**Background**

A navy's mine-warfare school trains minehunter crews in mine disposal. It needs a remotely piloted underwater vehicle that carries an inert practice charge to a mock mine, sets it down beside the mine and returns. The practice charge is part of the delivery. The school will take 12 vehicles a year.

**Goals**

- Work down to 300 m and 500 m away from the ship, with live pictures and control throughout.
- Reach 6 knots with the charge, and hold position in a 3-knot current.
- Make two dives on one charge of energy, each out and back with 30 minutes on station.
- Hover level with the charge, without thrust. Trim for the sea or a fresh-water tank without opening a watertight housing.
- Show the pilot the view ahead and straight down, and find the target by sonar.
- Run quietly; the mock mines listen.

**Constraints**

- At most 3.4 m long, 1.45 m wide, 1.75 m high with antennas, and 750 kg with the charge.
- Practice charge: 125 kg in air, body 350 mm in diameter to suit the ship's cradles, at most 1,050 mm long. It stays held at three times its weight and when power fails, and is locked on deck.
- One crane shackle with a 28 mm pin lifts the vehicle. Lifting gear is proof-loaded to four times the vehicle's weight. The bow has a point for a steadying line.
- The bow takes an 800 N knock without harm to the sonar.
- If the link is lost or water gets in, the vehicle surfaces by itself and can be found.
- Sea water from 0 °C; up to 60 °C on a sunny deck. IP68 at full depth.
- Reliability comes before price: this is a premium product.
- The maker is a marine equipment firm with machining, fabrication, composites, plastics, electronics and tank testing, and the usual subcontractors.

# The design

## What 300 m, 3 knots and a crane ask for

- Pressure: 1,025 × 9.81 × 300 = 3.0 MPa.
- Lifting proof load: 4 × 672 kg × 9.81 = 26.4 kN; at the full 750 kg, 29.4 kN.
- Payload snatch: 3 × 125 × 9.81 = 3.7 kN.
- Drag at 6 knots (3.09 m/s), assuming 0.5 m² frontal area and a coefficient of 0.4: about 980 N. At 3 knots it is a quarter of that.

## Four choices that set the layout

| Question | Chosen | Rejected, and why |
|---|---|---|
| Link to the ship | Fibre paid out from the vehicle | 10 mm power cable: 500 m across 3 knots drags ½ × 1,025 × 1.54² × 1.2 × 5 m² = 7.3 kN |
| Steering | Four fixed reversible pods | Rudders: 0.05 m² at 3 knots gives about 50 N, and nothing in slack water |
| Lift | Foam round a small pressure hull | Hull alone: replacing some 208 kg of foam lift takes at least 2.8 m more of a 350 mm tube |
| Pod inside | Oil at sea pressure | Dry: 3.0 MPa on the 22 mm shaft pushes it in with 1.15 kN, and a lip seal cannot hold that pressure |

The electronics hull lies on top and the battery low behind the payload, so the vehicle stays upright. The payload hangs below. Two 10 mm side plates, 180 mm apart inside, carry everything.

The pods stand 960 mm apart across and 637 mm in height. Left against right gives yaw; upper against lower gives pitch. A vertical thruster stands in the nose, where a pipe runs clear from top to bottom ahead of hull and payload.

## Keeping 3 MPa out

The hull is 350 mm across with an 8 mm wall, in four sections joined by rings every 328 mm. At the 7 mm seal bores the hoop stress is 3.0 × 350 / 14 = 75 MPa. Buckling sets the rings: 2.6 E (t/D)^2.5 / (L/D) gives about 17 MPa for a 288 mm section, but only 3.9 MPa for an unringed tube.

The caps are 32 mm thick at the middle: 1.24 × 3.0 × 166² / 32² = 100 MPa, roughly doubled at the central port. That is the hull's tightest place, against 276 MPa yield.

## Thrust without gears

Each propeller sits directly on a motor shaft, so there is no gear noise. 12 N m at 1,400 rpm is 1.8 kW. At half efficiency four pods give 4 × 1,800 × 0.5 / 3.09 = 1,165 N against the 980 N of drag. A pitch of 190 mm runs at 4.4 m/s, which leaves 30% slip at 6 knots.

Held still, an ideal 280 mm propeller turns 1.8 kW into (2 × 1,025 × 0.0616 × 1,800²)^⅓ = 740 N, far below what a pod's two 6205 bearings carry. A 6005 slides forward against a wave spring, so the rotor leaves with the tail. The two 6205 are 30 mm wide together, but each may be 0.12 mm narrower. Their seat is therefore 29.7 mm deep, and the retainer always presses on them; a 30 mm seat could leave them loose.

Four M10 screws pass through each arm into the frame. One root dowel sits in a reamed hole, the other, 300 mm away, in a slot with 1 mm of room each way; two round holes would bind.

Four modules in series give 129.6 V × 37 Ah = 4.8 kWh. A dive takes about 7.2 kW × 0.14 h = 1.0 kWh for 583 m out and back in a 3-knot current. On station the pods need about 0.8 kW, and the vertical thruster, lamps and electronics 1 kW: 1.8 kW × 0.5 h = 0.9 kWh.

## Holding and letting go of 125 kg

A powered magnet would drop the payload when the supply fails. Two hooks close under a lug instead, and their links go 3 mm past centre. Each hook carries 1.84 kN, which puts 1.84 × 22 / 29 = 1.4 kN into its link. The rod then presses on its stop with 2 × 1.4 × 3 / 50 = 170 N, and the 1,000 N actuator lifts it off.

A 47 mm stroke turns each hook 35°. The toes then stand 41 mm from the middle, against the lug's 16 mm. The 20 mm hook pins bend with 2.3 kN × 180 / 4 = 104 N m, or 134 MPa. A ball-lock pin through guides and lug secures the payload on deck.

## A plastic skin on an aluminium frame

Plastic covers grow up to 0.3% more than the frame at 60 °C. Over the 1,312 mm from a cover's fixed screws to its farthest slot that is 3.9 mm. Each cover is therefore fixed at one station and slides elsewhere.

## Pieces, materials and processes

Twelve vehicles a year favour cut, turned and formed pieces over dedicated tooling. Only the two large hollow bodies get moulds, and the arms a die.

| Pieces | Material | Process and what it asks |
|---|---|---|
| Frame plates, nose deck, saddles, lift beam | 6061-T6 | Laser; holes drilled in a jig |
| Cross and trim bars | 6061-T6 | Sawn from flat bar, one section |
| Hull sections, rings, caps, pod bodies | 6061-T6 | Turned; short sections keep seal bores in reach |
| Pod arms | 6063-T6 | Hollow extrusion; constant section with a screw port in each web |
| Lifting plate, eyes | titanium grade 2 | Laser, welded |
| Hooks, links, lug | stainless 316 | Laser; hook and link eyes reamed |
| Covers, sleeves, side panels, mast | ASA | Cut flat; formed hot where curved or bent |
| Tail cones | 1050-H14 | Spun; round, with large radii |
| Nose fairing, payload shell | HDPE | Rotomoulded, then opened |
| Propellers, thruster duct | PA12 | Sintered in one piece |
| Buoyancy | foam, 250 kg/m³ | Mostly sawn or cut; flat faces |

Bought: motors, drives, bearings, battery modules, connectors, sonar, cameras, lamps, transponder, latch actuator, vertical thruster and fibre pack.

## Leads, assembly and deck work

Pod leads run through cells in the arms. Single 25 mm² cores join battery and hull. The electronics form a drawer on the front cap that plugs into a dock on the aft cap.

Assembly starts on the port plate with bars, latch and foam, then the starboard plate closes it. Hull, battery, arms and pods follow. The skin slides on from the bow with the pods in place; then come the drawer, thruster pipe, nose and payload.

The fibre pack changes after three screws and a hand nut. Charging uses a socket under the nose vent. Reaching the drawer costs more: rails, chin guard, chin camera, nose, front float and thruster pipe come off first.

## Check against the brief

The model that follows still lacks five changes set out below: a ballast tank, a lock for the latch's rod end, a strong enough metal named for its link pins, enough fibre for a current and a guide for the tilting camera's lead. All hold up its release, the tank above all.

| Target | Verdict |
|---|---|
| Size | Met: 3,070 × 1,285 × 1,565 mm of 3,400 × 1,450 × 1,750 mm |
| Mass | Met by estimate without the ballast tank: 672 kg with the pods' oil, which leaves the tank and a longer fibre pack 750 − 672 = 78 kg |
| 300 m, IP68 | To be tested; the caps are tightest |
| 500 m from the ship | Missed in a 3-knot current: 2 × √(500² + 300²) = 1,166 m of 1,500 m fibre, but fibre that drifts along with 3 knots for the 30 minutes on station takes 1.54 × 1,800 = 2,770 m more, 3,936 m in all. A longer pack, or a way to hold the fibre back, has to be worked out, then tested |
| Control throughout | Missed once the charge is released: first weak spot |
| 6 knots, hold in 3 | To be tested; drag is an assumption, and the ballast tank adds to it |
| Two dives | About 3.8 of 4.8 kWh, without losses in motors and drives or what the cells lack at 0 °C; both have to be added up, and the whole is to be tested |
| Level hover | To be trimmed in a tank |
| Fresh water | To be checked again with the ballast tank: without it 16 kg less needed; eleven lead plates give 17 kg, changed from below |
| View and sonar | To be tested: sonar and mast camera look ahead, and the chin camera turns to 90° down. There its lead needs at least 5 + 35 + 63 + 5 = 108 mm to pass the tilt motor. It hangs in a loop and is about 118 mm long; without the loop it would be some 22 mm short. The slack has to be tried over the whole swing |
| Quiet | To be tested |
| Payload | Met: 125 kg, 350 mm body, 953 mm long of 1,050 mm |
| Held at three times its weight, without power | To be tested once the latch's rod end has its lock: 134 MPa at the hook pins, but the links lie off centre and also bend their own 8 mm bronze pins, with up to 1.4 × 9.3 = 13 N m, or 260 MPa. A hard enough bronze, or steel, must be named for them, and the push of the squeezed rubber rests added to the load |
| Locked on deck | Met: ball-lock pin |
| Lifting proof | The crane's 28 mm pin fits the 30 mm eyes. Strength to be tested: the eyes stand 52 mm off the plate's middle, so two of the four M12 screws take 29.4 × 219 / 328 = 19.6 kN, or 117 MPa each. The load on the hull saddles' six M8 screws has to be worked out first |
| Bow point | Met: a separate eye takes a shackle with a 16 mm pin |
| 800 N knock | Met at the middle of a rail, with 55 MPa in the posts; to be tested from above or below near its end, where one post takes more than all of it. With the rail's tip 145 mm and the posts 76 mm from the middle, that is 800 × (145 + 76) / 152 = 1,160 N. The post's 18 mm body then bends with 1,160 × 78 = 90 N m, or 158 MPa, where 12 mm would see 530 MPa. Its M10 foot screw pulls with 1,160 × 120 / 12 = 11.6 kN, or 200 MPa. The 18 mm rail bends with 800 × 69 = 55 N m, or some 115 MPa; the test must show that its M6 screws also stand its twist |
| Surfaces by itself | 8 kg of lead dropped gives 7 kg of lift, which a leak of 7 litres uses up; how much comes in during the rise from 300 m has to be worked out; to be tested |
| Can be found | Strobe, beacon and transponder on a reserve battery; to be tested |
| 0 to 60 °C | Met for covers and panels: at 60 °C the upper covers grow up to 4.4 mm toward the bow, where gaps of 4 mm would close. Those to the nose and the thruster duct are 6 mm wide, which leaves at least 6 − 4.4 = 1.6 mm; the equally wide ones at the bow eye and between the side panels see up to 1,251 × 0.3% = 3.8 mm of growth. At the arms the lower sleeves keep 2 − 438 × 0.3% = 0.7 mm. The HDPE nose has no slots, so its growth between top and side screws has to be worked out. Battery and electronics are to be tested at 60 °C |
| Price | Not costed |

Weak spots:

- Without its payload the vehicle is about 53 kg light and rises bow first. The vertical thruster cannot hold it down, so it returns on the surface, a danger to any boat above. A pressure-proof tank near the charge must take in 53 / 1.025 = 52 litres of sea water while the charge stands on the seabed, before the hooks open; the room between the plates above the charge is only 0.95 × 0.18 × 0.28 m = 48 litres with the latch in it, so the tank must go outside them, and its place, its mass, its drag and the foam it replaces have to be worked out. If the link is lost or water gets in meanwhile, the safety board must open the hooks, which it now keeps shut, as the drop weight lifts only 7 kg.
- The hooks have 0.2 mm of side play each way and may need fitting by hand.
- The latch's rod end has no lock nut, and the off-centre links try to turn it, with 1.4 × 18.6 = 26 N m at three times the payload's weight. A nut under the ram would rise 6 mm into the actuator's bar, whose hole is too narrow for it. A lock that clears the bar and holds that twist has to be worked out.
- The loop in the tilting camera's lead could catch in its swing; it needs a guide, not yet drawn.
- Steel and magnets in the motors give a magnetic signature, to be measured before any use near live mines.

design.py (build123d, millimetres) builds the pieces and their assembly, and ends with product, the parts list, where each made piece names the folder of its shop programs. Its other words: bodies: what moves as one, the first standing still; joins: how the copies of a body hold; joints: a tree, each at 0 in the pose drawn; stops: copies that meet at the end of a range; loops: pins that close a linkage; couples: gears, screws, belts and cables; cables: drawn only; order: each copy with the way it comes from, and how far; show: about six seconds of the product at work; stands: false if it is held, hung or bolted down; yearly: how many are made in a year; spec: the ratings, loads, sizes and flows of such a product; drives: what moves each axis; tools: tool points with their payload; balances: it walks, flies, swims or balances. Part 1 of 6:

FILE: design.py
"""Fibre-guided underwater vehicle with an inert dummy payload. x runs aft, -y to port, z up."""

import math
from functools import cache
from typing import NamedTuple

from build123d import *


AFT, FORE, STBD, PORT, UP, DOWN = (1, 0, 0), (-1, 0, 0), (0, 1, 0), (0, -1, 0), (0, 0, 1), (0, 0, -1)
SIDES = (-1, 1)  # port, starboard
FOOTED = (Align.CENTER, Align.CENTER, Align.MIN)
PITCH = {2: 0.4, 3: 0.5, 4: 0.7, 5: 0.8, 6: 1, 8: 1.25, 10: 1.5, 12: 1.75, 16: 2}
TAP_DRILL = {2: 1.6, 3: 2.5, 4: 3.3, 5: 4.2, 6: 5, 8: 6.8, 10: 8.5, 12: 10.2, 16: 14}
CLEARANCE = {2: 2.4, 3: 3.4, 4: 4.5, 5: 5.5, 6: 6.6, 8: 9, 10: 11, 12: 13.5}
DRILL_POINT = 0.3  # 118 degrees, times the diameter
WASHERS = {6: (12, 6.4, 1.6), 10: (20, 10.5, 2), 12: (24, 13, 2.5)}  # ISO 7089
HEAVY_WASHER = (25, 10.5, 4)  # DIN 7349; it spans the hole of a latch pin
LARGE_WASHERS = {5: (15, 5.3, 1.2), 16: (50, 17, 3)}  # ISO 7093
SUNK_HEAD = 2.24  # ISO 10642, times the thread
VALVE_DROP = 0.8  # of a flush valve's head under a curved face

UPPER_Z, LOWER_Z = 820, 197
LEVELS = (UPPER_Z, LOWER_Z)
POD_LEVELS = (UPPER_Z, 183)
COVER_R, SLEEVE_R, CHEEK, SKIN = 190, 170, 135, 5
COVER_WRAP, SLEEVE_WRAP = (0.1, 140), (38, 179.9)  # degrees from the top
SKIN_GROWTH = (0.0015, 0.003)  # against the aluminium, the ASA is so much shorter at 0 C and longer at 60 C
SKIN_GAP, SLIDE_D, SLIDE_PLAY = 6, 7, 0.2  # seams that open and close, and shoulder screws in slots
NOSE_SEAM, PANEL_SEAM, STERN_X, TAIL_SEAM, SLEEVE_X = 696, 2348, 2700, 2790, 1610
CREASE_Z, SKIRT_Z, SKIRT_AFT_Z, SKIRT_RISE = 680, 318, 335, (1600, 2150)
SLANT_SEAM = ((452, 1022), (548, 832), (NOSE_SEAM, CREASE_Z))
NOSE_SCREWS = [(NOSE_SEAM - 16, z) for z in (584, 432)]
BAY_SCREWS = [(930, 634), (1458, 575), (1458, 457)]
PANEL_SCREWS = [(NOSE_SEAM + 18, z) for _, z in NOSE_SCREWS] + BAY_SCREWS + [(PANEL_SEAM - 35, z) for z in (598, 456)]
AFT_PANEL_SCREWS = [(PANEL_SEAM + 35, z) for _, z in PANEL_SCREWS[-2:]]
STANDOFFS = NOSE_SCREWS + PANEL_SCREWS + AFT_PANEL_SCREWS
PANEL_VENTS, SEAM_VENT_Z, PANEL_VENT_D = [(x, CREASE_Z - 12) for x in (795, 1160, 1530)], 527, 10
SLEEVE_VENTS = [(x, 78) for x in (2150, 2385)]  # x, and degrees from the top
GIRTH_SEAM_X, GIRTH_SEAM_W, GIRTH_SEAM_DEPTH = 905, 0.9, 0.3  # a scribed line
SLAT_WRAP, SLAT_GAP, SLAT_SCREW_X = {COVER_R: (79, 101), SLEEVE_R: (83, 107)}, 0.2, 2417  # degrees; a slat shuts the slot aft of each arm
KNEE_SCREWS = [(STERN_X - 25, z) for z in (372, 645)]
TAIL_L, TAIL_WALL, TAIL_RIM, TAIL_CORNER = 270, 2, 24, 36
DRAIN_R, TAIL_FOAM_Z = 10, (185, 242, 288)
TAIL_END_R = {COVER_R: 176, SLEEVE_R: 165}
TAIL_SCREW_ANGLES = (45, 135, 225, 315)

# Nose ribs: point on the keel line, point on the flat cheek, depth to the widest line, half width there
NOSE_R = COVER_R + 1.5
NOSE_RIBS = [
    *[((x, UPPER_Z + NOSE_R), (x, 655), NOSE_R, NOSE_R) for x in (730, 700, 655, 600)],
    ((475, 1010), (495, 655), 190, 191),
    ((368, 1002), (420, 655), 186, 190),
    ((264, 979), (372, 650), 182, 189),
    ((168, 929), (328, 640), 173, 187),
    ((89, 852), (280, 622), 158, 184),
    ((35, 748), (238, 598), 141, 178),
    ((15, 636), (212, 565), 125, 170),
    ((22, 535), (205, 525), 118, 160),
    ((61, 440), (218, 485), 116, 149),
    ((125, 355), (246, 438), 108, 141),
    ((212, 294), (292, 392), 98, CHEEK),
    ((320, 268), (362, 352), 75, CHEEK),
    ((450, 262), (460, 326), 54, CHEEK),
    *[((x, 262), (x, 314), 42, CHEEK) for x in (590, 645, 695, 730)],
]
BAY_CORNER = ((556, SKIRT_Z), (524, 246))
VENT_X, VENT_D = 268, 50
NOSE_TOP_X, NOSE_TOP_ANGLE, NOSE_TOP_R = 447, 32, 189.2
INLET_X, INLET_L, INLET_W, INLET_CORNER = 406, 176, 92, 28  # mouth of the vertical thruster, as large as its bore
DUCT_WALL, DUCT_SOCKET, DUCT_KNEE_Z, INSERT_D, INSERT_L = 3, 18, 976, 8, 12.7

# Sonar, rails, lamps and chin
SONAR_X, SONAR_STEP_X, SONAR_HALF, SONAR_Z = 6, 24, (98, 62), (614, 542, 498)
SONAR_SCREWS = [(side * 45, 560) for side in SIDES]
BULKHEAD_X, BULKHEAD_T, BULKHEAD_Z, BULKHEAD_DIP = 120, 15, (455, 650), (60, 12)  # the front cap passes over its dip
RAIL_D, RAIL_HALF, RAIL_BEND, RAIL_R, RAIL_LEG = 18, 88, 55, 40, 42
RAILS = ((0, 634), (20, 478))  # x and z of each bar
POST_D, POST_BODY_D, POST_Y, POST_SEAT = 12, 18, 76, 3  # the neck fits the rail, the body takes its knocks
POST_FOOT_D, POST_FOOT_L = 24, 36
LAMP_X, LAMP_Y, LAMP_Z, LAMP_D, LAMP_L, LAMP_FOOT_X = 165, 78, 378, 48, 80, 232
LAMP_VENTS, LAMP_VENT_D = [((136, 114, 409), (0.5, -0.7, 0.5)), ((194, 111, 348), (0.4, -0.7, 0.6))], 5  # mouth and direction, to starboard
DECK_Z, DECK_T, DECK_X, COLLAR_Z = 335, 12, (176, 215, 500), 619
TUNNEL_X, TUNNEL_D, TUNNEL_WALL, TUNNEL_Z, THRUSTER_Z = 385, 150, 5, (288, 935), 520
TUNNEL_CABLE_Z, TUNNEL_CABLE_D, TUNNEL_GROMMET_GRIP = THRUSTER_Z + 45, 24, 6.4  # a plug passes the hole
TUNNEL_PLAY, THRUSTER_PLAY, THRUSTER_SCREW_DROP, COLLAR_NOTCH = 0.5, 0.3, 0.3, 32  # the plays are on the radius
TUNNEL_SCREWS = [(TUNNEL_X, z + DECK_T / 2) for z in (DECK_Z, COLLAR_Z)]
DECK_EDGE_X, COLLAR_EDGE_X = (285, 475), (TUNNEL_X - 72, TUNNEL_X + 72)
DECK_DOWEL_X, COLLAR_DOWEL_X = 455, 335
SERVICE_Z, SERVICE_W = 893, 50
BACKSHELL_D, BACKSHELL_L, BACKSHELL_OUTLET = 28, 44, (24, 32)
CHIN_Z, CHIN_T, FIN_T = 257, 4, 20
CHIN_SCREWS = [(x, side * y) for x, y in ((316, 68), (488, 34)) for side in SIDES]
FIN_OUTLINE = [(312, 0), (312, -3), (502, -68, -12), (524, -68, -6), (524, 0)]
FIN_SCREW_X = (430, 500)

# Chin camera, about its tilt axis
CAMERA_X, CAMERA_Z, DOME_R, CAN_R, CAN_BORE_R, CAN_NECK_BORE_R = 236, 262, 46, 56, 42, 36
BEZEL_Z, CAN_Z, CEILING_Z, CAN_TOP_Z, CAN_SCREW_R = 5, 14, 100, 112, 50.5
YOKE_GAP, YOKE_T, YOKE_W, YOKE_SCREW = 15, 6, 32, (24, 18)
GEAR_MODULE, GEAR_TEETH, GEAR_W, GEAR_HUB, GEAR_Y, GEAR_BACKLASH = 1, 40, 5, 7, 24, 0.1
TILT_MOTOR_Z, TILT_MOTOR_SCREW_X = GEAR_MODULE * GEAR_TEETH, 8.5

# Frame
FRAME_HALF, FRAME_T, FRAME_TOP, FRAME_LOW, FRAME_AFT_Z = 90, 10, 650, (333, 345), (74, 965)
FRAME_OUT, WINDOW_R = FRAME_HALF + FRAME_T, 35
FRAME_WINDOWS = [(170, 290, 455, 600), (320, 585, 385, 585), (735, 950, 432, 600), (1070, 1425, 432, 585), (1490, 1900, 405, 610),
                 (1970, 2270, 405, 580), (2430, 2650, 380, 620), (2080, 2400, 645, 755), (2450, 2730, 710, 900), (2430, 2730, 112, 212)]
BAR_W, BAR_T, BAR_END, BAR_PITCH, FRAME_DOWEL_D = 40, 20, 11, 25, 5
SADDLE_T, HULL_SADDLE_H, BATTERY_SADDLE_H = 20, 225, 200
ANODES = [(545, 616), (2270, 262), (2270, 112)]

# Pressure hull: spigots are H8/e8 before anodising; their metric O-rings are squeezed 20% in the catalogue groove for a 5 mm cord
HULL_D, HULL_WALL, RING_PITCH, RING_W, RING_BORE, RING_FLAT = 350, 8, 328, 40, 300, 176
RING_R = COVER_R - SKIN
RING_X = [620 + k * RING_PITCH for k in range(5)]
SPIGOT_L, SPIGOT_PLAY, SPIGOT_SCREW, SPIGOT_GROOVE = 42, 0.2, 12, 27
LAND_L, LAND_STEP = 18, 1.5  # the screws pass through a wider mouth, which the O-ring does not touch
HULL_SEAT_D = HULL_D - 2 * HULL_WALL + 2
CORD, CORD_DEPTH, CORD_GROOVE = 5, 4, 6.6
END_RING_L, CAP_SEAT_D, CAP_D, CAP_FLANGE, CAP_SPIGOT, CAP_FLOOR, CAP_SCREW_R, CAP_GROOVES = 50, 304, HULL_D, 16, 34, 16, 166, (-29, -17.5)
PORT_D, PORT_PITCH, PORT_DRILL, PORT_R, PLUG_L = 15.875, 1.411, 14.5, 64, 50  # 5/8-18 UNF bulkhead connectors
JOINT_ANGLES, COVER_ANGLES, SLEEVE_ANGLES, LIFT_Y = (60, 180, 300), (25, 133), (80, 160), 28
RACK_L, RACK_HALF, RACK_NECK, RACK_T, RACK_TOP, RACK_FOOT, RACK_BEND_R = 1230, 108, 55, 5, -76, 38, 6
RACK_SCREW, PROBE_R, PROBE_D, PROBE_T, CAP_ANODE_R = (-102, 35), 142, 14, 8, 115
RUNNER_Y, RUNNER_T, RUNNER_X, RUNNER_RAMP, RUNNER_SCREW_X = 80, 12, (62, RACK_L - 35), (100, 25), (110, 430, 750, 1070)  # the runners end ahead of the dock plug's screws
RACK_X, SHELF_X = RING_X[0] - END_RING_L + CAP_FLOOR, RING_X[-1] + END_RING_L - CAP_FLOOR
DOCK_SIZE, DOCK_NOSE, DOCK_GAP = (50, 140, 50), (20, 120, 30), 2
SHELF_L = SHELF_X - RACK_X - RACK_L - DOCK_GAP
RACK_UNITS = {  # distance from the front cap, y, length, width, height
    "Main fuse": (1095, -60, 70, 60, 40), "Contactor": (997, -60, 64, 60, 72), "Power block": (1105, 58, 110, 64, 46),
    "Insulation monitor": (970, 58, 100, 64, 26), "Converter": (770, -55, 170, 90, 46), "Thruster drive": (830, 58, 120, 84, 38),
    "Fibre switch": (590, 58, 120, 84, 32), "Computer": (410, 0, 180, 150, 70), "Reserve battery": (225, -55, 130, 70, 45),
    "Latch driver": (240, 58, 90, 60, 30), "Compass": (105, 0, 50, 46, 26), "Tilt driver": (710, 58, 60, 50, 22), "Charge diode": (910, -60, 50, 40, 26)}
BOARD_AT, BOARD_L, BOARD_W, BOARD_T, BOARD_LIFT = (592, -55), 150, 76, 1.6, 10
BOARD_HOLES = [(sx * (BOARD_L / 2 - 5), sy * (BOARD_W / 2 - 5)) for sx in SIDES for sy in SIDES]
BOARD_PLUGS = {"supply": (-56, -31), "stop": (-30, -31), "coil": (-2, -31), "latch": (28, -31), "reserve": (50, -31),
               "link": (-31, 31), "lamps": (-2, 31), "release": (28, 31), "arming": (52, 31), "leak": (-38, 4.4)}

# Battery housing in the lower cylinder
BATTERY_X, BATTERY_L, BATTERY_D, BATTERY_WALL, BATTERY_POCKET_R, BATTERY_FLANGE = 1640, 385, 320, 8, 135, 32
BATTERY_SEAT_D = BATTERY_D - 2 * BATTERY_WALL + 2
BATTERY_NOSE, BATTERY_DISH, BATTERY_FLOOR = ((SLEEVE_R, -76), (105, -115)), 6, -84
MODULE_D, MODULE_L, MODULES, MODULE_ROD_R, MANAGER_T, MANAGER_D = 264, 108, 4, 70, 16, 190
MODULE_BORE_R, BATTERY_PORT_R, BATTERY_PORT_ANGLES = 36, 25, (315, 45, 135, 225)  # plus, minus, signals, relief valve
TEST_VALVE_ANGLE, TEST_VALVE_Z = 127, -50

# Lifting parts
LIFT_X, LIFT_L, LIFT_W, BEAM_T, BASE_T, WEB_T, LIFT_PITCH = 1765, 440, 92, 15, 10, 12, 130
WEB_OUTLINE, WEB_EYE_X, SHACKLE_D = ((203, 0), (203, 24), (100, 100)), 52, 30
EYE_BASE_L, EYE_H, EYE_R, EYE_FOOT = 110, 28, 24, 42
AERIAL_X, AERIAL_TOP = 2047, 1088

# Pods, along their axis from the centre of the nose
POD_X, POD_Y, POD_R, POD_BORE_R, POD_FLAT = 1965, 480, 80, 62, 75
BARREL_Z, NOSE_SEAT_R, NOSE_THREAD_D, NOSE_THREAD_PITCH, NOSE_LAND, NOSE_SPIGOT = (25, 457), 69, 136, 2, 16, 34
STATOR_R, AIR_GAP_R, TAIL_SEAT_R, SHIELD_Z, SHIELD_T, STATOR_Z, WINDING = 67.5, 41, 68, 337, 8, (364, 414), 14
FRONT_BEARING_Z, THRUST_BEARING_Z, SEAL_Z, TAIL_FLANGE, TAIL_SPIGOT, TAIL_SCREW_R = 331, 454, 506, 8, 20, 73.5
RETAINER_T, RETAINER_SCREW_R, DRIVE_SCREW_R, POD_ANODE_R, FILL_Z, GUARD_VENT_Z = 4, 34, 48, 48, 170, 492
BEARING_PROUD = 0.3  # the two thrust bearings may be 0.24 narrower in all, and must still stand out of their seat
POD_CORD, POD_CORD_DEPTH, POD_CORD_GROOVE = 3.53, 2.8, 4.8
HUB_Z, HUB_L, KEY_L, KEY_W, KEY_FLOOR = 600, 48, 32, 6, 6.5  # DIN 6885 key 6 x 6
SEAL_LAND_R, TAPER, TAPER_L = 11, 1 / 10, 46  # the propeller's seat, as in ISO 4566
GUARD_Z = BARREL_Z[1] + TAIL_FLANGE
GUARD_FLANGE, GUARD_CONE, GUARD_R, GUARD_T, GUARD_RING_Z, STRUT_T = 10, ((66, 480), (34, 594)), 150, 5, (585, 645), 8
STRUT_ROOT_Z, STRUT_TIP_Z, STRUT_ANGLES = (505, 578), 609, (60, 180, 300)
BLADES, BLADE_PITCH, BLADE_X = 4, 190, 27
HUB_R, HUB_FLANGE, HUB_SLEEVE_R, HUB_GLUE, KEYWAY_R, DRIVE_PIN_R, DRIVE_PIN_L = (33, 30), 8, 19, 0.15, 12.8, 24.5, 40
BLADE_SECTIONS = [(20, 40, 16, 0), (45, 46, 13, 0), (75, 54, 10, 2), (105, 62, 7, 7), (124, 64, 5.5, 11), (135, 50, 4, 13)]  # radius, chord, thickness, skew
ARM_X, ARM_CHORD, ARM_T, ARM_TAPER, ARM_EDGE, ARM_WALL = 2065, 340, 56, 215, 10, 5
ARM_L = POD_Y - POD_FLAT - FRAME_OUT
ARM_WEBS, ARM_DOWELS, ARM_CABLE = ((52, 12), (128, 12), (204, 6), (268, 6)), (12, 312), 90
DOWEL_SEAT_D, DOWEL_SLOT_L, ROOT_SLOT_DEPTH, TIP_SEAT_DEPTH = 8.05, 10, 12, 5.5  # at each end of an arm the forward dowel locates, and the aft one clocks in a slot
ARM_SCREW_L, ARM_SCREW_SEAT_D = 200, 17  # the screws go into the frame through the arm, and are driven from its tip
ARM_FLOOD_HOLES = ((30, 10, 36), (ARM_CABLE, 36, 46), (166, 10, 44), (222, 10, 40))  # through the frame into each cell
TONGUE_U, TONGUE_W, TONGUE_L, TONGUE_BOLT, TONGUE_SCREWS = 166, 54, 42, (17, 12), (12, 30)
STRAP_Z, STRAP_W, STRAP_T, STRAP_R, STRAP_FLAT, STRAP_TAB, STRAP_SCREW = 130, 120, 2, 4, 3, 30, 97

# Stern, bobbin and mast
STERN_Z, STERN_R, STERN_WALL, STERN_L, STERN_BAR = 518, 110, 10, 335, 76
WEDGE_ANGLE, WEDGE_R, WEDGE_L, WEDGE_UPPER_L, WEDGE_TOP = 27, 20, 272, 188, CREASE_Z - 3
STERN_VENT_Z, STERN_VENT_ANGLE, STERN_VENT_D = 165, 35, 16
BOBBIN_SEAT, BOBBIN_L, BOBBIN_WELL_R, BOBBIN_WELL, BOBBIN_NUT_T = 15, 250, 46, 100, 20
SPINDLE_D, SPINDLE_THREAD_D, SPINDLE_PITCH, SPINDLE_SHOULDER, SPINDLE_L = 35, 30, 1.5, 160, 188
FORMER_W, FORMER_RIM, FORMER_SCREW = 40, 55, {COVER_R: 120, SLEEVE_R: 95}
MAST_X, MAST_CHORD, MAST_T, MAST_TAPER, MAST_KNEE_R, MAST_EDGE_R, MAST_TOP, MAST_CAP_T = 2590, 390, 90, 21, 90, 12, 1265, 25
MAST_HEM = [(-1, 1011.6), (45, 1007), (224, 1007), (330, 1003.6), (392, 1002.4)]
MAST_CAMERA_Z, MAST_CAMERA_D, MAST_SCREW_X, MAST_SCREW_Z, MAST_CAP_SCREW_X = 1160, 68, (80, 168, 256), 1046, 248
MAST_FITTINGS = {"Strobe": 50, "Satellite antenna": 140, "Radio stub": 212, "Whip antenna": 270}
FOOT_X, FOOT_Z, FOOT_BAR_X, FOOT_CABLE_X = (60, 170, 275), (960, 1016, 1066), (78, 152), 115
RADIO_X, RADIO_SIZE = 205, (100, 60, 50)
LEDGE_T, LEDGE_W, LEDGE_WINDOW_L = 12, 12, 285

# Transponder on the port side
UNIT_X, UNIT_Y, UNIT_D, UNIT_Z, CLAMP_Z, CLAMP_H = 1832, -368, 58, (699, 959), 778, 64
JAW_L, JAW_T, JAW_GAP, JAW_SCREW, CLAMP_BAR_T, CLAMP_TIP_Y = 200, 40, 1, 76, 4, -655
CLAMP_FOOT_X, CLAMP_FOOT_Y = (1808, 1840, 1980), (-COVER_R - 3, -211, -266)
CLAMP_PITCH, CLAMP_SADDLE_L, CLAMP_SADDLE_H = 32, 56, 56  # the saddle lies on the aft end ring
CLAMP_SCREWS = [(1822, -218), (1822, -250), (UNIT_X - 17, UNIT_Y + 48), (UNIT_X - 17, UNIT_Y - 48)]
UNIT_CABLE, UNIT_SOCKET, GROMMET_D = (2005, CREASE_Z - 11), (UNIT_D / 2 + 12, UNIT_Z[1] - UNIT_Z[0] - 22), 11

# Payload and its latch
PAYLOAD_R, PAYLOAD_WALL, PAYLOAD_X, PAYLOAD_END_R = 175, 6, (642, 1425), (132, 84)
PAYLOAD_FULL_X, PAYLOAD_CAP_L, PAYLOAD_CAP_R, PAYLOAD_PLATE_T = (712, 1275), 68, 80, 10
HANDLE_D, HANDLE_HALF, HANDLE_R, HANDLE_LEG, HANDLE_OFFSET = 20, 20, 30, 6, 22
SPANNER_HOLE_R, SPANNER_HOLE_ANGLE, SPANNER_HOLE_D = 90, 127, 10
FILL_D, TIE_ROD_L = 50, 830
LATCH_X, BAND_W, BAND_T, BAND_GAP, BAND_EAR, BAND_ANGLE = 1010, 40, 3, 8, 15, 62  # with its bolt the band grips shells of 345 to 356
BAND_BOLT_R, BLOCK_L, BLOCK_T, LUG_SADDLE_W, LUG_SADDLE_H = 189, 30, 20, 100, 10
PAYLOAD_Z = PAYLOAD_R + BAND_T
LUG_T, LUG_STEM, LUG_HEAD, LUG_Z = 8, 6, 16, 388
DECK_PIN, DECK_PIN_D, DECK_PIN_PULL = (LATCH_X, LUG_Z + 17), 8, 180
HOOK_X, HOOK_Z, HOOK_T, HOOK_ARM, HOOK_PIN_D, LINK_T, LINK_PLAY = 34, 438, 12, (16, 30), 20, 6, 0.3
HOOK_PLAY, HOOK_BUSH_D, PIN_END_PLAY = 0.2, 23, 0.2
GUIDE_T, GUIDE_W, GUIDE_KNEE, GUIDE_BEND_R, GUIDE_FLARE, GUIDE_LIP = 5, 50, -43, 6, 30, 22
PAST_CENTRE, LATCH_STROKE, ROD_EYE_R, ROD_END_L, RAM_L, ACTUATOR_Z = 3, 47, 11, 42, 92, 550  # the stroke opens each hook 35 degrees
ROD_Z = HOOK_Z + HOOK_ARM[1] - PAST_CENTRE
LINK_L = math.hypot(HOOK_X + HOOK_ARM[0], PAST_CENTRE)
LINK_Y = HOOK_T / 2 + LINK_PLAY
LATCH_PINS = [(LATCH_X - HOOK_X, HOOK_Z), (LATCH_X + HOOK_X, HOOK_Z), (LATCH_X, ROD_Z - ROD_EYE_R - HOOK_PIN_D / 2)]
REST_X, REST_Z, REST_SQUEEZE = (830, 1170), 380, 3  # rubber of 40 Shore A
WEIGHT_X, WEIGHT_BAR_Z, WEIGHT_D, WEIGHT_L = 2580, 252, 100, 90
TRIM_BARS, TRIM_PLATES, TRIM_SIZE = ((2135, 127), (1475, 388), (590, 365)), (5, 5, 1), (90, 170, 10)  # the bolts take six, six and three plates

# Cross bars: x, z, and whether the bar stands on edge
BARS = ([(x, REST_Z + BAR_T / 2, False) for x in REST_X] + [(LATCH_X, ACTUATOR_Z - BAR_T / 2, False), (AERIAL_X, FOOT_Z[0] - BAR_T / 2, False)]
        + [(MAST_X + x, FOOT_Z[0] - BAR_T / 2, False) for x in FOOT_BAR_X] + [(STERN_X - BAR_T / 2, STERN_Z + s * STERN_BAR, True) for s in SIDES]
        + [(x, z, False) for x, z in ((WEIGHT_X, WEIGHT_BAR_Z), *TRIM_BARS)])
EARLY_BARS, STERN_BARS = (1, 2, 3, 5, 6, 9, 10, 11, 12), (7, 8)  # the early ones are dowelled; the others slide in between the plates
HULL_SADDLE_X = RING_X[::2]
BATTERY_SADDLE_X = ((SLEEVE_X + BATTERY_X) / 2, BATTERY_X + BATTERY_L + BATTERY_FLANGE / 2)
SADDLE_ENDS = {HULL_SADDLE_H: (185, 211), BATTERY_SADDLE_H: (160, 187)}

# Closed-cell subsea foam of 250 kg/m3, which works at 300 m and crushes at 500 m
FOAM_Z, FOAM_AFT_X, FOAM_AFT_W, STRIP_T, NOSE_FOAM_X, NOSE_FOAM_W = (408, 578), 2215, 166, 50, 240, 124
FOAM_BLOCKS = {  # length, width, height; x and z of each copy
    "Bay foam": ((400, 2 * FRAME_HALF, FOAM_Z[1] - FOAM_Z[0]), [(x, FOAM_Z[0]) for x in (540, 1085, 1490, FOAM_AFT_X)]),
    "Short foam": ((190, 2 * FRAME_HALF, FOAM_Z[1] - FOAM_Z[0]), [(1892, FOAM_Z[0])]),
    "Strip foam": ((235, 2 * FRAME_HALF, STRIP_T), [(1192, FOAM_Z[0] - STRIP_T)] + [(x, FOAM_Z[1]) for x in (680, 1288)]),
    "Short strip foam": ((190, 2 * FRAME_HALF, STRIP_T), [(x, FOAM_Z[0] - STRIP_T) for x in (615, 1642, 1834)] + [(x, FOAM_Z[1]) for x in (1072, 1535, 1727)]),
    "Upper foam": ((430, FOAM_AFT_W, 335), [(FOAM_AFT_X, FOAM_Z[1])]),
    "Lower foam": ((300, FOAM_AFT_W, 350), [(FOAM_AFT_X, FOAM_Z[0] - 350)]),
    "Sonar foam": ((112, 2 * FRAME_HALF, 155), [(195, 460)]),
    "Tunnel foam": ((72, 2 * FRAME_HALF, 200), [(466, 350)]),
    "Core foam": ((65, NOSE_FOAM_W, 195), [(NOSE_FOAM_X, FRAME_TOP)]),
    "Stern foam": ((120, 2 * FRAME_HALF, 170), [(2648, z) for z in (710, 85)])}
FOAM_STRIPS = {  # section in y and z from the frame plate's outer face and its cylinder's axis; x of both ends
    "Side foam": ([(0, -112), (30, -112), (66, -76), (66, 76), (30, 112), (0, 112)], (2425, 2765)),
    "Arm foam": ([(0, 31), (66, 31), (66, 76), (22, 120), (0, 120)], (2020, 2410)),
    "Sleeve foam": ([(0, -110), (10, -110), (48, -72), (48, 72), (41, 79), (0, 38)], (2425, 2725)),
    "Cheek foam": ([(-10, -170), (-3, -170), (68, -76), (68, 55), (23, 100), (-10, 100)], (305, 544))}
SLAB_T, SLAB, AFT_SLAB, CHIN_SLAB_T = 20, (740, 2285, 340, 658), (2400, 260), 28
LINER_T, CROWN_X = 8, (FOAM_AFT_X, 2640)
WINDOW_FOAM = {"Short window foam": FRAME_WINDOWS[3], "Long window foam": FRAME_WINDOWS[4]}
CROWN_FOAM = [(-FRAME_HALF, 935), (FRAME_HALF, 935), (FRAME_HALF, 972), (72, 990), (-72, 990), (-FRAME_HALF, 972)]
FLOAT_END_X, FLOAT_SCREW_X, FLOAT_SEAT_Z, FLOAT_SEAT_D, FLOAT_SEAT_L = FOAM_STRIPS["Cheek foam"][1][0], 240, 715, 20, 190
NOSE_FOAM = [(34, FRAME_TOP), (NOSE_FOAM_X, FRAME_TOP), (NOSE_FOAM_X, 948), (88, 816)]
TEMPLE_FOAM = [(68, FRAME_TOP), (FLOAT_END_X, FRAME_TOP), (FLOAT_END_X, 926), (222, 890), (140, 820), (88, 740)]
TEMPLE_FOAM_W = 2 * FRAME_HALF + FRAME_T - NOSE_FOAM_W
CHIN_SLAB = [(160, 585), (160, 475), (260, 375), (660, 375), (660, 585)]
WRAP_R, WRAP_T, WRAP_L, WRAP_ANGLES = HULL_D / 2 + 0.05, 8, 248, (18, 172)


# ---------------------------------------------------------------- holes, profiles and places


class Bore(NamedTuple):
    """A round hole; depth is that of the full diameter."""

    at: tuple
    along: tuple
    d: float
    depth: float
    tap: float = 0
    tap_depth: float = 0
    pitch: float = 0
    sink: float = 0
    ream: float = 0
    flat: bool = False


def clear(m, at, along, depth, sunk=False):
    return Bore(at, along, CLEARANCE[m], depth + 1, sink=SUNK_HEAD * m * sunk)


def tapped(m, at, along, thread):
    return Bore(at, along, TAP_DRILL[m], thread + 2.5 * PITCH[m], m, thread)


def tapped_through(m, at, along, wall):
    return tapped(m, at, along, wall + 2 * PITCH[m])


def reamed(d, at, along, depth):
    return Bore(at, along, d - (0.2 if d < 13 else 0.5), depth, ream=d)


def port(at, along, wall):
    return Bore(at, along, PORT_DRILL, wall + 6, PORT_D, wall + 3, PORT_PITCH)


def valve_port(at, along, wall):
    """For a flush M8 valve."""
    return Bore(at, along, TAP_DRILL[8], wall + 6, 8, 21, sink=SUNK_HEAD * 8 + 2 * VALVE_DROP)


def dowel_holes(x, z):
    """In both ends of a piece that lies between the frame plates."""
    return [reamed(FRAME_DOWEL_D, (x, side * FRAME_HALF, z), (0, -side, 0), 12) for side in SIDES]


def polar(r, angle, z=0):
    return (r * math.cos(math.radians(angle)), r * math.sin(math.radians(angle)), z)


def radial(r, angle, z):
    """Mouth and direction of a hole toward the z axis."""
    return polar(r, angle, z), polar(-1, angle)


def spaced(count, first=0):
    return [first + k * 360 / count for k in range(count)]


def facing(at, way, x_dir=None):
    return Location(Plane(origin=at, x_dir=x_dir, z_dir=way))


def seat(bore):
    """Where the head of a screw in this hole bears."""
    return facing(bore.at, -Vector(bore.along))


def drill(bores):
    tools = []
    for b in bores:
        r = (b.ream or b.d) / 2
        mouth = b.tap / 2 or r
        wall = [(b.sink / 2 + 0.5, -0.5), (mouth, b.sink / 2 - mouth)] if b.sink else [(mouth, -0.5)]
        wall += [(mouth, b.tap_depth), (r, b.tap_depth)] if b.tap else []
        floor = [(r, b.depth), *([(b.d / 2, b.depth)] if b.ream else []), (0, b.depth + (0 if b.flat else DRILL_POINT * b.d))]
        half = Face(Wire.make_polygon([(u, 0, w) for u, w in [(0, -0.5), *wall, *floor]]))
        tools.append(Solid.revolve(half, 360, Axis.Z).moved(facing(b.at, b.along)))
    add(tools, mode=Mode.SUBTRACT)


def outline(points, plane=Plane.XY):
    """A polygon; a third number chamfers that corner, or rounds it if negative."""
    with BuildSketch(plane) as sketch:
        corners = [p[:2] for p in points]
        area = sum(a[0] * b[1] - a[1] * b[0] for a, b in zip(corners, corners[1:] + corners[:1]))
        Polygon(*(corners if area > 0 else corners[::-1]), align=None)
        for u, v, size in (p for p in points if len(p) > 2):
            corner = sketch.vertices().sort_by_distance((u, v))[0]
            chamfer(corner, size) if size > 0 else fillet(corner, -size)
    return sketch.sketch


def profile(points):
    """Half section of a turned piece, as radius and z."""
    return outline(points, Plane.XZ)


def turned(half, grooves=(), bores=()):
    """A piece turned about z, with its outside grooves (z, width, root radius) and its holes."""
    with BuildPart() as piece:
        revolve(half, Axis.Z)
        for z, width, root in grooves:
            revolve(profile([(root, z), (root + 20, z), (root + 20, z + width), (root, z + width)]), Axis.Z, mode=Mode.SUBTRACT)
        if bores:
            drill(bores)
    return piece.part


def plate(sketch, thickness, bores=()):
    with BuildPart() as piece:
        extrude(sketch, thickness, dir=UP)
        if bores:
            drill(bores)
    return piece.part


def tube(outer, inner, length):
    with BuildPart() as piece:
        with BuildSketch():
            Circle(outer / 2)
            Circle(inner / 2, mode=Mode.SUBTRACT)
        extrude(amount=length)
    return piece.part


def block(length, width, height):
    with BuildPart() as piece:
        Box(length, width, height, align=(Align.MIN, Align.CENTER, Align.MIN))
    return piece.part


# ---------------------------------------------------------------- standard parts


def screw(m, length, head, key, top):
    with BuildPart() as piece:
        tip = min(0.12 * m, 0.6)
        revolve(profile([(0, -length), (m / 2 - tip, -length), (m / 2, tip - length), *head, (0, top)]), Axis.Z)
        with BuildSketch(Plane.XY.offset(top)):
            RegularPolygon(key / 2, 6, major_radius=False)
        extrude(amount=-0.45 * m, mode=Mode.SUBTRACT)
    return piece.part


@cache
def cap_screw(m, length):
    r, key = {2: (1.9, 1.5), 3: (2.75, 2.5), 4: (3.5, 3), 5: (4.25, 4), 6: (5, 5), 8: (6.5, 6), 10: (8, 8)}[m]
    return screw(m, length, [(m / 2, 0), (r, 0), (r, m, 0.08 * m)], key, m)


@cache
def button_screw(m, length):
    r, key = {5: (4.75, 3), 6: (5.25, 4), 10: (8.75, 6)}[m]
    top = 0.55 * m
    return screw(m, length, [(m / 2, 0), (r, 0), (r, 0.15 * top), (0.88 * r, 0.45 * top), (0.68 * r, 0.78 * top), (0.42 * r, top)], key, top)


@cache
def sunk_screw(m, length):
    r = SUNK_HEAD * m / 2
    return screw(m, length, [(m / 2, m / 2 - r), (r, 0)], {4: 2.5, 5: 3, 6: 4, 8: 5, 12: 8}[m], 0)


@cache
def set_screw(m, length):
    return screw(m, length, [(m / 2, 0)], m / 2, 0)


@cache
def hex_bolt(m, length):
    flats, height = {6: (10, 4), 12: (18, 7.5)}[m]
    with BuildPart() as piece:
        revolve(profile([(0, -length), (m / 2, -length, 0.6), (m / 2, 0), (0, 0)]), Axis.Z)
        with BuildSketch():
            RegularPolygon(flats / 2, 6, major_radius=False)
        extrude(amount=height)
    return piece.part


@cache
def nut(m, flats, height, collar=0):
    with BuildPart() as piece:
        with BuildSketch():
            RegularPolygon(flats / 2, 6, major_radius=False)
        extrude(amount=height)
        if collar:
            Cylinder(0.45 * flats, height + collar, align=FOOTED)
        Cylinder(m / 2, height + collar, align=FOOTED, mode=Mode.SUBTRACT)
    return piece.part


@cache
def dowel(d, length):
    return turned(profile([(0, 0), (d / 2, 0, d / 10), (d / 2, length, d / 10), (0, length)]))


@cache
def rod(m, length):
    return turned(profile([(0, -length), (m / 2, -length, 0.6), (m / 2, 0), (0, 0)]))


@cache
def o_ring(bore, cord):
    with BuildPart() as piece:
        Torus((bore + cord) / 2, cord / 2)
    return piece.part


def make_e_clip():
    with BuildPart() as piece:
        with BuildSketch():
            Circle(6)
            Circle(3, mode=Mode.SUBTRACT)
            Polygon((0, -2), (7, -4.2), (7, 4.2), (0, 2), align=None, mode=Mode.SUBTRACT)
        extrude(amount=0.7)
    return piece.part


def grommet(hole, grip):
    """It is slit, and is laid round its cable."""
    r = hole / 2
    return turned(profile([(4, -3), (r - 0.5, -3), (r + 0.7, 0), (r, 0), (r, grip), (r + 2.5, grip), (r + 2.5, grip + 2, -1), (4, grip + 2)]))


def make_slide_screw():
    """Its shoulder is longer than the skin is thick."""
    under = SKIN + SLIDE_PLAY
    return screw(5, 10, [(2.5, 0), (SLIDE_D / 2, 0), (SLIDE_D / 2, under), (8, under), (8, under + 1.6, 0.8)], 3, under + 1.6)


def make_leak_probe():
    return tube(PROBE_D, CLEARANCE[3], PROBE_T)


def standoff(m, flats, thread, skin_y=CHEEK):
    length = skin_y - SKIN - FRAME_OUT
    with BuildPart() as piece:
        with BuildSketch():
            RegularPolygon(flats / 2, 6, major_radius=False)
        extrude(amount=length)
        chamfer(piece.edges().group_by(Axis.Z)[-1], 0.5)
        Cylinder(m / 2, FRAME_T, align=(Align.CENTER, Align.CENTER, Align.MAX))
        drill([tapped(m, (0, 0, length), DOWN, thread)])
    return piece.part


def fitting(body, stud_d=PORT_D, stud_l=28):
    """A part that screws into a port: stud below z = 0, hexagon, and the body above it as radius and z."""
    with BuildPart() as piece:
        revolve(profile([(0, -stud_l), (stud_d / 2, -stud_l, 1), (stud_d / 2, 0), (9, 0), (9, 8), *body, (0, body[-1][1])]), Axis.Z)
        with BuildSketch():
            RegularPolygon(11, 6, major_radius=False)
        extrude(amount=8)
    return piece.part


def make_vacuum_port():
    return fitting([(10, 9), (10, 20), (6, 22)])


def make_relief_valve():
    return fitting([(11, 9), (11, 32), (8, 35)])


def make_depth_sensor():
    return fitting([(11, 9), (11, 44), (5, 46)])


def make_arming_switch():
    return fitting([(11, 9), (11, 38), (7, 40)])


def make_connector(stud_l=28):
    return fitting([(11.5, 8), (11.5, 30), (9, 32), (7, PLUG_L)], stud_l=stud_l)


def make_service_socket():
    """With the deck plug in it, whose ring stands flush in the nose's vent."""
    with BuildPart() as socket:
        add(fitting([(11.5, 8), (11.5, 30), (6, 38)]))
        with Locations(facing((0, 0, 54), AFT)):
            Torus(16, 2)
    return socket.part


def make_backshell():
    """It is screwed onto the socket's stud, against the tab, and filled with polyurethane."""
    reach, z = BACKSHELL_OUTLET
    with BuildPart() as shell:
        revolve(profile([(PORT_D / 2, 0), (BACKSHELL_D / 2, 0, 0.5), (BACKSHELL_D / 2, BACKSHELL_L, -5), (0, BACKSHELL_L), (0, 19), (PORT_D / 2, 19)]), Axis.Z)
        with Locations(facing((0, 0, z), AFT)):
            Cylinder(6, reach, align=FOOTED)
    return shell.part


def unit_holes(length):
    return [(s * (length / 2 + 6), 0) for s in SIDES]


def boxed_unit(length, width, height):
    """A bought unit with its two feet, a keyed socket at each end and cooling ribs."""
    with BuildPart() as unit:
        with BuildSketch():
            RectangleRounded(length, width, 4)
        extrude(amount=height)
        with BuildSketch():
            RectangleRounded(length + 24, 0.6 * width, 4)
            with Locations(*unit_holes(length)):
                Circle(CLEARANCE[4] / 2, mode=Mode.SUBTRACT)
        extrude(amount=3)
        with Locations((0, 0, height)):
            with GridLocations(length - 16, 1, 2, 1):
                Box(10, 0.5 * width, 8, align=FOOTED)
            if length > 115:
                with GridLocations(1, 9, 1, int(width / 9) - 1):
                    Box(length - 40, 3, 6, align=FOOTED)
    return unit.part


def make_anode():
    return turned(profile([(4.5, 0), (25, 0), (22, 16, -4), (9, 16), (9, 8), (4.5, 8)]))


def make_pod_anode():
    return turned(profile([(0, -8), (3, -8, 0.6), (3, 0), (9, 0), (8, 14, -2), (0, 14)]))


# ---------------------------------------------------------------- skin


def nose_rib(rib, inset):
    """From the port cheek over the keel line to the starboard cheek, inset from the outside."""
    (kx, kz), (cx, cz), depth, half = rib
    keel, inward = Vector(kx, 0, kz), Vector(cx - kx, 0, cz - kz)
    reach, run, steps = inward.length, inward.length - depth, 14
    crown = Edge.make_ellipse(depth, half, start_angle=90, end_angle=180).moved(Pos(depth, 0))
    flank = Edge.make_bezier((depth, half), (depth + 0.7 * run, half), (reach - 0.3 * run, CHEEK), (reach, CHEEK))
    line = Wire([crown, flank])
    way = -1 if (line @ 0).Y > 1 else 1
    places = [k / steps for k in range(steps + 1)][::way]
    half_rib = [line @ u + (line % u).cross(Vector(0, 0, way)) * inset for u in places]
    points = [keel + inward.normalized() * p.X + Vector(0, side * p.Y, 0) for side, row in ((-1, half_rib[:0:-1]), (1, half_rib)) for p in row]
    lead = inward.normalized() * line.length / steps
    return Edge.make_spline(points, [-lead, lead], parameters=list(range(len(points))), scale=False)


@cache
def nose_body(inset=0):
    ribs = [nose_rib(rib, inset) for rib in NOSE_RIBS]
    skin = Shell.make_loft([Wire([rib]) for rib in ribs]).face()
    cheeks = [Face(Wire([rim, Edge.make_line(rim @ 1, rim @ 0)])) for rim in skin.edges() if abs((rim @ 0.5).Y) > 1]
    top, keel = ribs[0], ribs[-1]
    back = Face(Wire([top, Edge.make_line(top @ 1, keel @ 1), keel, Edge.make_line(keel @ 0, top @ 0)]))
    body = Solid(Shell([skin, *cheeks, back]))
    return body if body.volume > 0 else Solid(body.wrapped.Complemented())


def nose_edge():
    """The nose's aft edge seen from the side: slanted seam, upright seam, skirt and the corner of the bay."""
    with BuildLine() as edge:
        ThreePointArc(*SLANT_SEAM)
        Line(SLANT_SEAM[-1], (NOSE_SEAM, SKIRT_Z))
        FilletPolyline((NOSE_SEAM, SKIRT_Z), *BAY_CORNER, radius=30)
    return edge.wire()


def sonar_outline(margin=0):
    (wide, narrow), (top, step, low) = SONAR_HALF, SONAR_Z
    half = [(wide + margin, top + margin, -6 - margin), (wide + margin, step - margin, -6 - margin), (narrow + margin, step - margin, margin - 5), (narrow + margin, low - margin, -6 - margin)]
    return outline(half + [(-y, z, r) for y, z, r in half[::-1]])


def nose_front_windows():
    with BuildSketch() as windows:
        add(sonar_outline(2))
        with Locations(*[(side * LAMP_Y, LAMP_Z) for side in SIDES]):
            Circle(LAMP_D / 2 + 7)
        with Locations(*[(side * POST_Y, z) for _, z in RAILS for side in SIDES]):
            Circle(POST_BODY_D / 2 + 2)
    return windows.sketch


def inlet_outline(margin=0):
    with BuildSketch() as inlet:
        with Locations((INLET_X, 0)):
            RectangleRounded(INLET_L + 2 * margin, INLET_W + 2 * margin, INLET_CORNER + margin)
    return inlet.sketch


def nose_top_windows():
    with BuildSketch() as windows:
        add(inlet_outline(DUCT_WALL + 2))
        with Locations((VENT_X, 0)):
            Circle(VENT_D / 2)
    return windows.sketch


def nose_chin_windows():
    with BuildSketch() as windows:
        with Locations((CAMERA_X, 0)):
            Circle(CAN_R + 2)
        with Locations((TUNNEL_X, 0)):
            Circle(TUNNEL_D / 2 - TUNNEL_WALL)
        with Locations(*CHIN_SCREWS):
            Circle(POST_D / 2 + 2)
    return windows.sketch


def girth(r, angle, x):
    """Mouth and direction of a hole in the port half of a cover about the x axis, so many degrees from the top."""
    up, out, _ = polar(1, angle)
    return (x, -r * out, r * up), (0, out, -up)


NOSE_TOP_SCREWS = [clear(6, Vector(at) + Vector(0, 0, UPPER_Z), way, SKIN, sunk=True) for side in SIDES for at, way in [girth(NOSE_TOP_R, side * NOSE_TOP_ANGLE, NOSE_TOP_X)]]
NOSE_BORES = (NOSE_TOP_SCREWS + [clear(10, (x, side * CHEEK, z), (0, -side, 0), SKIN) for side in SIDES for x, z in NOSE_SCREWS]
              + [Bore((x, side * y, z), Vector(u, side * v, w).normalized(), LAMP_VENT_D, 2 * SKIN) for side in SIDES for (x, y, z), (u, v, w) in LAMP_VENTS])


def make_nose_fairing():
    with BuildPart() as nose:
        add(nose_body())
        add(nose_body(SKIN), mode=Mode.SUBTRACT)
        with BuildSketch(Plane.XZ):
            with BuildLine():
                add(nose_edge())
                Polyline(BAY_CORNER[1], (800, BAY_CORNER[1][1]), (800, SLANT_SEAM[0][1]), SLANT_SEAM[0])
            make_face()
        extrude(amount=250, both=True, mode=Mode.SUBTRACT)
        extrude(Plane.YZ * nose_front_windows(), 200, dir=AFT, mode=Mode.SUBTRACT)
        extrude(Plane.XY.offset(930) * nose_top_windows(), 100, dir=UP, mode=Mode.SUBTRACT)
        extrude(Plane.XY.offset(DECK_Z) * nose_chin_windows(), 100, dir=DOWN, mode=Mode.SUBTRACT)
        drill(NOSE_BORES)
    return nose.part


def arm_outline(margin=0):
    half, edge = ARM_T / 2 + margin, ARM_EDGE / 2 + margin
    with BuildSketch() as section:
        with BuildLine():
            ThreePointArc((ARM_T / 2, half), (-margin, 0), (ARM_T / 2, -half))
            for side in SIDES:
                FilletPolyline((ARM_T / 2, side * half), (ARM_TAPER, side * half), (ARM_CHORD - ARM_EDGE / 2, side * edge), radius=300)
            ThreePointArc((ARM_CHORD - ARM_EDGE / 2, edge), (ARM_CHORD - 1 + margin, 0), (ARM_CHORD - ARM_EDGE / 2, -edge))
        make_face()
    return section.sketch


def skin_slot(from_fixed, width):
    """About a screw that lies so far aft of a skin's fixed screws: its room as the plastic shrinks and grows."""
    cold, hot = [from_fixed * share for share in SKIN_GROWTH]
    with BuildSketch() as slot:
        with Locations(((cold - hot) / 2, 0)):
            SlotCenterToCenter(abs(cold + hot), width) if from_fixed else Circle(width / 2)
    return slot.sketch


# Each cover and sleeve is fixed at one station by countersunk screws, and slides under shoulder screws at the others.
FORMER_SCREW_X, COVER_FIXED_X, SLEEVE_FIXED_X = TAIL_SEAM - FORMER_W / 4, RING_X[-1], BATTERY_SADDLE_X[0]
COVER_BORES = [clear(5, *girth(COVER_R, a, COVER_FIXED_X), SKIN, sunk=True) for a in COVER_ANGLES]
SLEEVE_BORES = [clear(5, *girth(SLEEVE_R, a, SLEEVE_FIXED_X), SKIN, sunk=True) for a in SLEEVE_ANGLES]
COVER_SLIDES = [(x, COVER_ANGLES[0]) for x in (*RING_X[:4:2], FORMER_SCREW_X)] + [(x, COVER_ANGLES[1]) for x in (*RING_X[1:4], FORMER_SCREW_X)]
SLEEVE_SLIDES = [(BATTERY_SADDLE_X[1], SLEEVE_ANGLES[1])] + [(FORMER_SCREW_X, a) for a in (70, SLEEVE_ANGLES[1])]
SLAT_SLIDES = [(FORMER_SCREW_X, 90)]
SLAT_BORES = {r: [clear(5, *girth(r, 90, SLAT_SCREW_X), SKIN, sunk=True)] for r in SLAT_WRAP}
SLEEVE_VENT_BORES = [Bore(*girth(SLEEVE_R, a, x), PANEL_VENT_D, SKIN + 1) for x, a in SLEEVE_VENTS]
ARM_HEIGHT = {COVER_R: POD_LEVELS[0] - UPPER_Z, SLEEVE_R: POD_LEVELS[1] - LOWER_Z}
CLAMP_SADDLE_AT = (RING_X[-1] + (CLAMP_PITCH - CLAMP_SADDLE_L) / 2, CLAMP_Z + (CLAMP_H - CLAMP_SADDLE_H) / 2 - UPPER_Z)

CLAMP_STUDS = [(along, CLAMP_Z + (CLAMP_H + side * CLAMP_PITCH) / 2 - UPPER_Z) for along in (0, CLAMP_PITCH) for side in SIDES]  # along the aft end ring, and above its axis


def slide_taps(r, slides):
    return [tapped(5, *girth(r - SKIN, side * a, x), 14) for side in SIDES for x, a in slides]


def port_window(x0, x1, z0, z1):
    return Solid.make_box(x1 - x0, 2 * COVER_R, z1 - z0, Plane((x0, -2 * COVER_R, z0)))


def arm_window(r, shape):
    return Solid.extrude((Pos(ARM_X, 0, ARM_HEIGHT[r]) * Plane.XZ.location * shape).face(), (0, -2 * r, 0))


def arm_slot(r):
    """The arm's window is open aft: a cover is drawn 120 mm out along the arm and then forward, with the pod in place."""
    top, low = [girth(r, a + side * SLAT_GAP, 0)[0][2] for side, a in zip(SIDES, SLAT_WRAP[r])]
    return [arm_window(r, Pos(ARM_CHORD / 2 - 2, 0) * SlotOverall(ARM_CHORD, ARM_T + 4)), port_window(ARM_X + ARM_TAPER, TAIL_SEAM, low, top)]


def half_shell(r, angles, x0, notches, slides, fixed_x, cuts):
    """Outside of a port half cover, with its windows, notches (x0, x1, half width) at its seam, and slots; the last slots are open aft."""
    ends = [girth(r, a, x0)[0] for a in (angles[0], sum(angles) / 2, angles[1])]
    sheet = Face.extrude(Edge.make_three_point_arc(*ends), (TAIL_SEAM - SKIN_GAP - x0, 0, 0))
    seam_z, width = math.copysign(r, 1 if angles[0] < 1 else -1), SLIDE_D + 2 * SLIDE_PLAY
    cuts += [Solid.make_box(b - a + 2 * SKIN_GAP, 2 * half, 60, Plane((a - SKIN_GAP, -half, seam_z - 30))) for a, b, half in notches]
    for x, angle in slides:
        at, way = girth(r + 1, angle, x)
        slot = skin_slot(x - fixed_x, width) if x < FORMER_SCREW_X else Pos(SKIN_GAP, 0) * SlotCenterToCenter(4 * SKIN_GAP, width)
        cuts.append(Solid.extrude((facing(at, way, AFT) * slot).face(), Vector(way) * SKIN))
    return sheet.cut(*cuts).face()


def cover_surface(side):
    r, seam = COVER_R, [(x + SKIN_GAP, 0, z - UPPER_Z) for x, z in SLANT_SEAM]
    rest = Wire.make_polygon([seam[-1], (seam[-1][0], 0, -r), (0, 0, -r), (0, 0, seam[0][2]), seam[0]], close=False)
    nose = Solid.extrude(Face(Wire([Edge.make_three_point_arc(*seam), *rest.edges()])), (0, -2 * r, 0))
    inlet = Solid.extrude(inlet_outline(DUCT_WALL + SKIN_GAP).face(), (0, 0, 2 * r))
    notches = [(RING_X[0] - EYE_BASE_L / 2, RING_X[0] + EYE_BASE_L / 2, LIFT_W / 2 + 3), (LIFT_X - LIFT_L / 2, LIFT_X + LIFT_L / 2, LIFT_W / 2 + 2),
               (AERIAL_X - 4, AERIAL_X + 4, 8), (MAST_X + FOOT_X[0], MAST_X + FOOT_X[1], MAST_T / 2 - SKIN + 2)]
    x, z = CLAMP_SADDLE_AT
    saddle = [port_window(x - 2, x + CLAMP_SADDLE_L + 2, z - 2, z + CLAMP_SADDLE_H + 2)] if side < 0 else []
    return half_shell(r, COVER_WRAP, 420, notches, COVER_SLIDES, COVER_FIXED_X, [nose, inlet, *arm_slot(r), *saddle])


def sleeve_surface():
    """The drop weight and the aft trim plates leave through wells in the keel."""
    wells = [(x - length / 2 - 2, x + length / 2 + 2, width / 2 + 2 + SKIN_GAP) for x, length, width in ((WEIGHT_X, WEIGHT_D, WEIGHT_D), (TRIM_BARS[0][0], *TRIM_SIZE[:2]))]
    return half_shell(SLEEVE_R, SLEEVE_WRAP, SLEEVE_X + 0.5, wells, SLEEVE_SLIDES, SLEEVE_FIXED_X, arm_slot(SLEEVE_R))


def slat_surface(r):
    return half_shell(r, SLAT_WRAP[r], ARM_X + ARM_TAPER + SKIN_GAP, [], SLAT_SLIDES, SLAT_SCREW_X, [arm_window(r, arm_outline(2))])


def handed(bores, side):
    """Port holes as they lie on that side."""
    return [b._replace(at=(b.at[0], -side * b.at[1], b.at[2]), along=(b.along[0], -side * b.along[1], b.along[2])) for b in bores]


def half_cover(surface, bores, side, scribed=False):
    with BuildPart() as cover:
        thicken(surface, SKIN)
        if scribed:
            with BuildSketch():
                with Locations((GIRTH_SEAM_X, COVER_R)):
                    Rectangle(GIRTH_SEAM_W, 2 * GIRTH_SEAM_DEPTH)
            revolve(axis=Axis.X, mode=Mode.SUBTRACT)
        if side > 0:
            mirror(about=Plane.XZ, mode=Mode.REPLACE)
        drill(handed(bores, side))
    return cover.part


def make_port_cover():
    return half_cover(cover_surface(-1), COVER_BORES, -1, scribed=True)


def make_starboard_cover():
    return half_cover(cover_surface(1), COVER_BORES, 1, scribed=True)


def make_port_sleeve():
    return half_cover(sleeve_surface(), SLEEVE_BORES + SLEEVE_VENT_BORES, -1)


def make_starboard_sleeve():
    return half_cover(sleeve_surface(), SLEEVE_BORES + SLEEVE_VENT_BORES, 1)


def make_cover_slat():
    return half_cover(slat_surface(COVER_R), SLAT_BORES[COVER_R], -1)


def make_port_sleeve_slat():
    return half_cover(slat_surface(SLEEVE_R), SLAT_BORES[SLEEVE_R], -1)


def make_starboard_sleeve_slat():
    return half_cover(slat_surface(SLEEVE_R), SLAT_BORES[SLEEVE_R], 1)


# The side panels are fixed at one station too. The screws in their slots are set at 2 N m with thread locker, so that the panels slide under the washers.
def panel_outline(corners, screws, fixed_x):
    with BuildSketch() as panel:
        add(outline(corners))
        for x, z in screws:
            with Locations((x, z)):
                add(skin_slot(x - fixed_x, CLEARANCE[10]), mode=Mode.SUBTRACT)
        with Locations((PANEL_SEAM, SEAM_VENT_Z)):
            Circle(PANEL_VENT_D / 2 + 1, mode=Mode.SUBTRACT)
    return panel.sketch
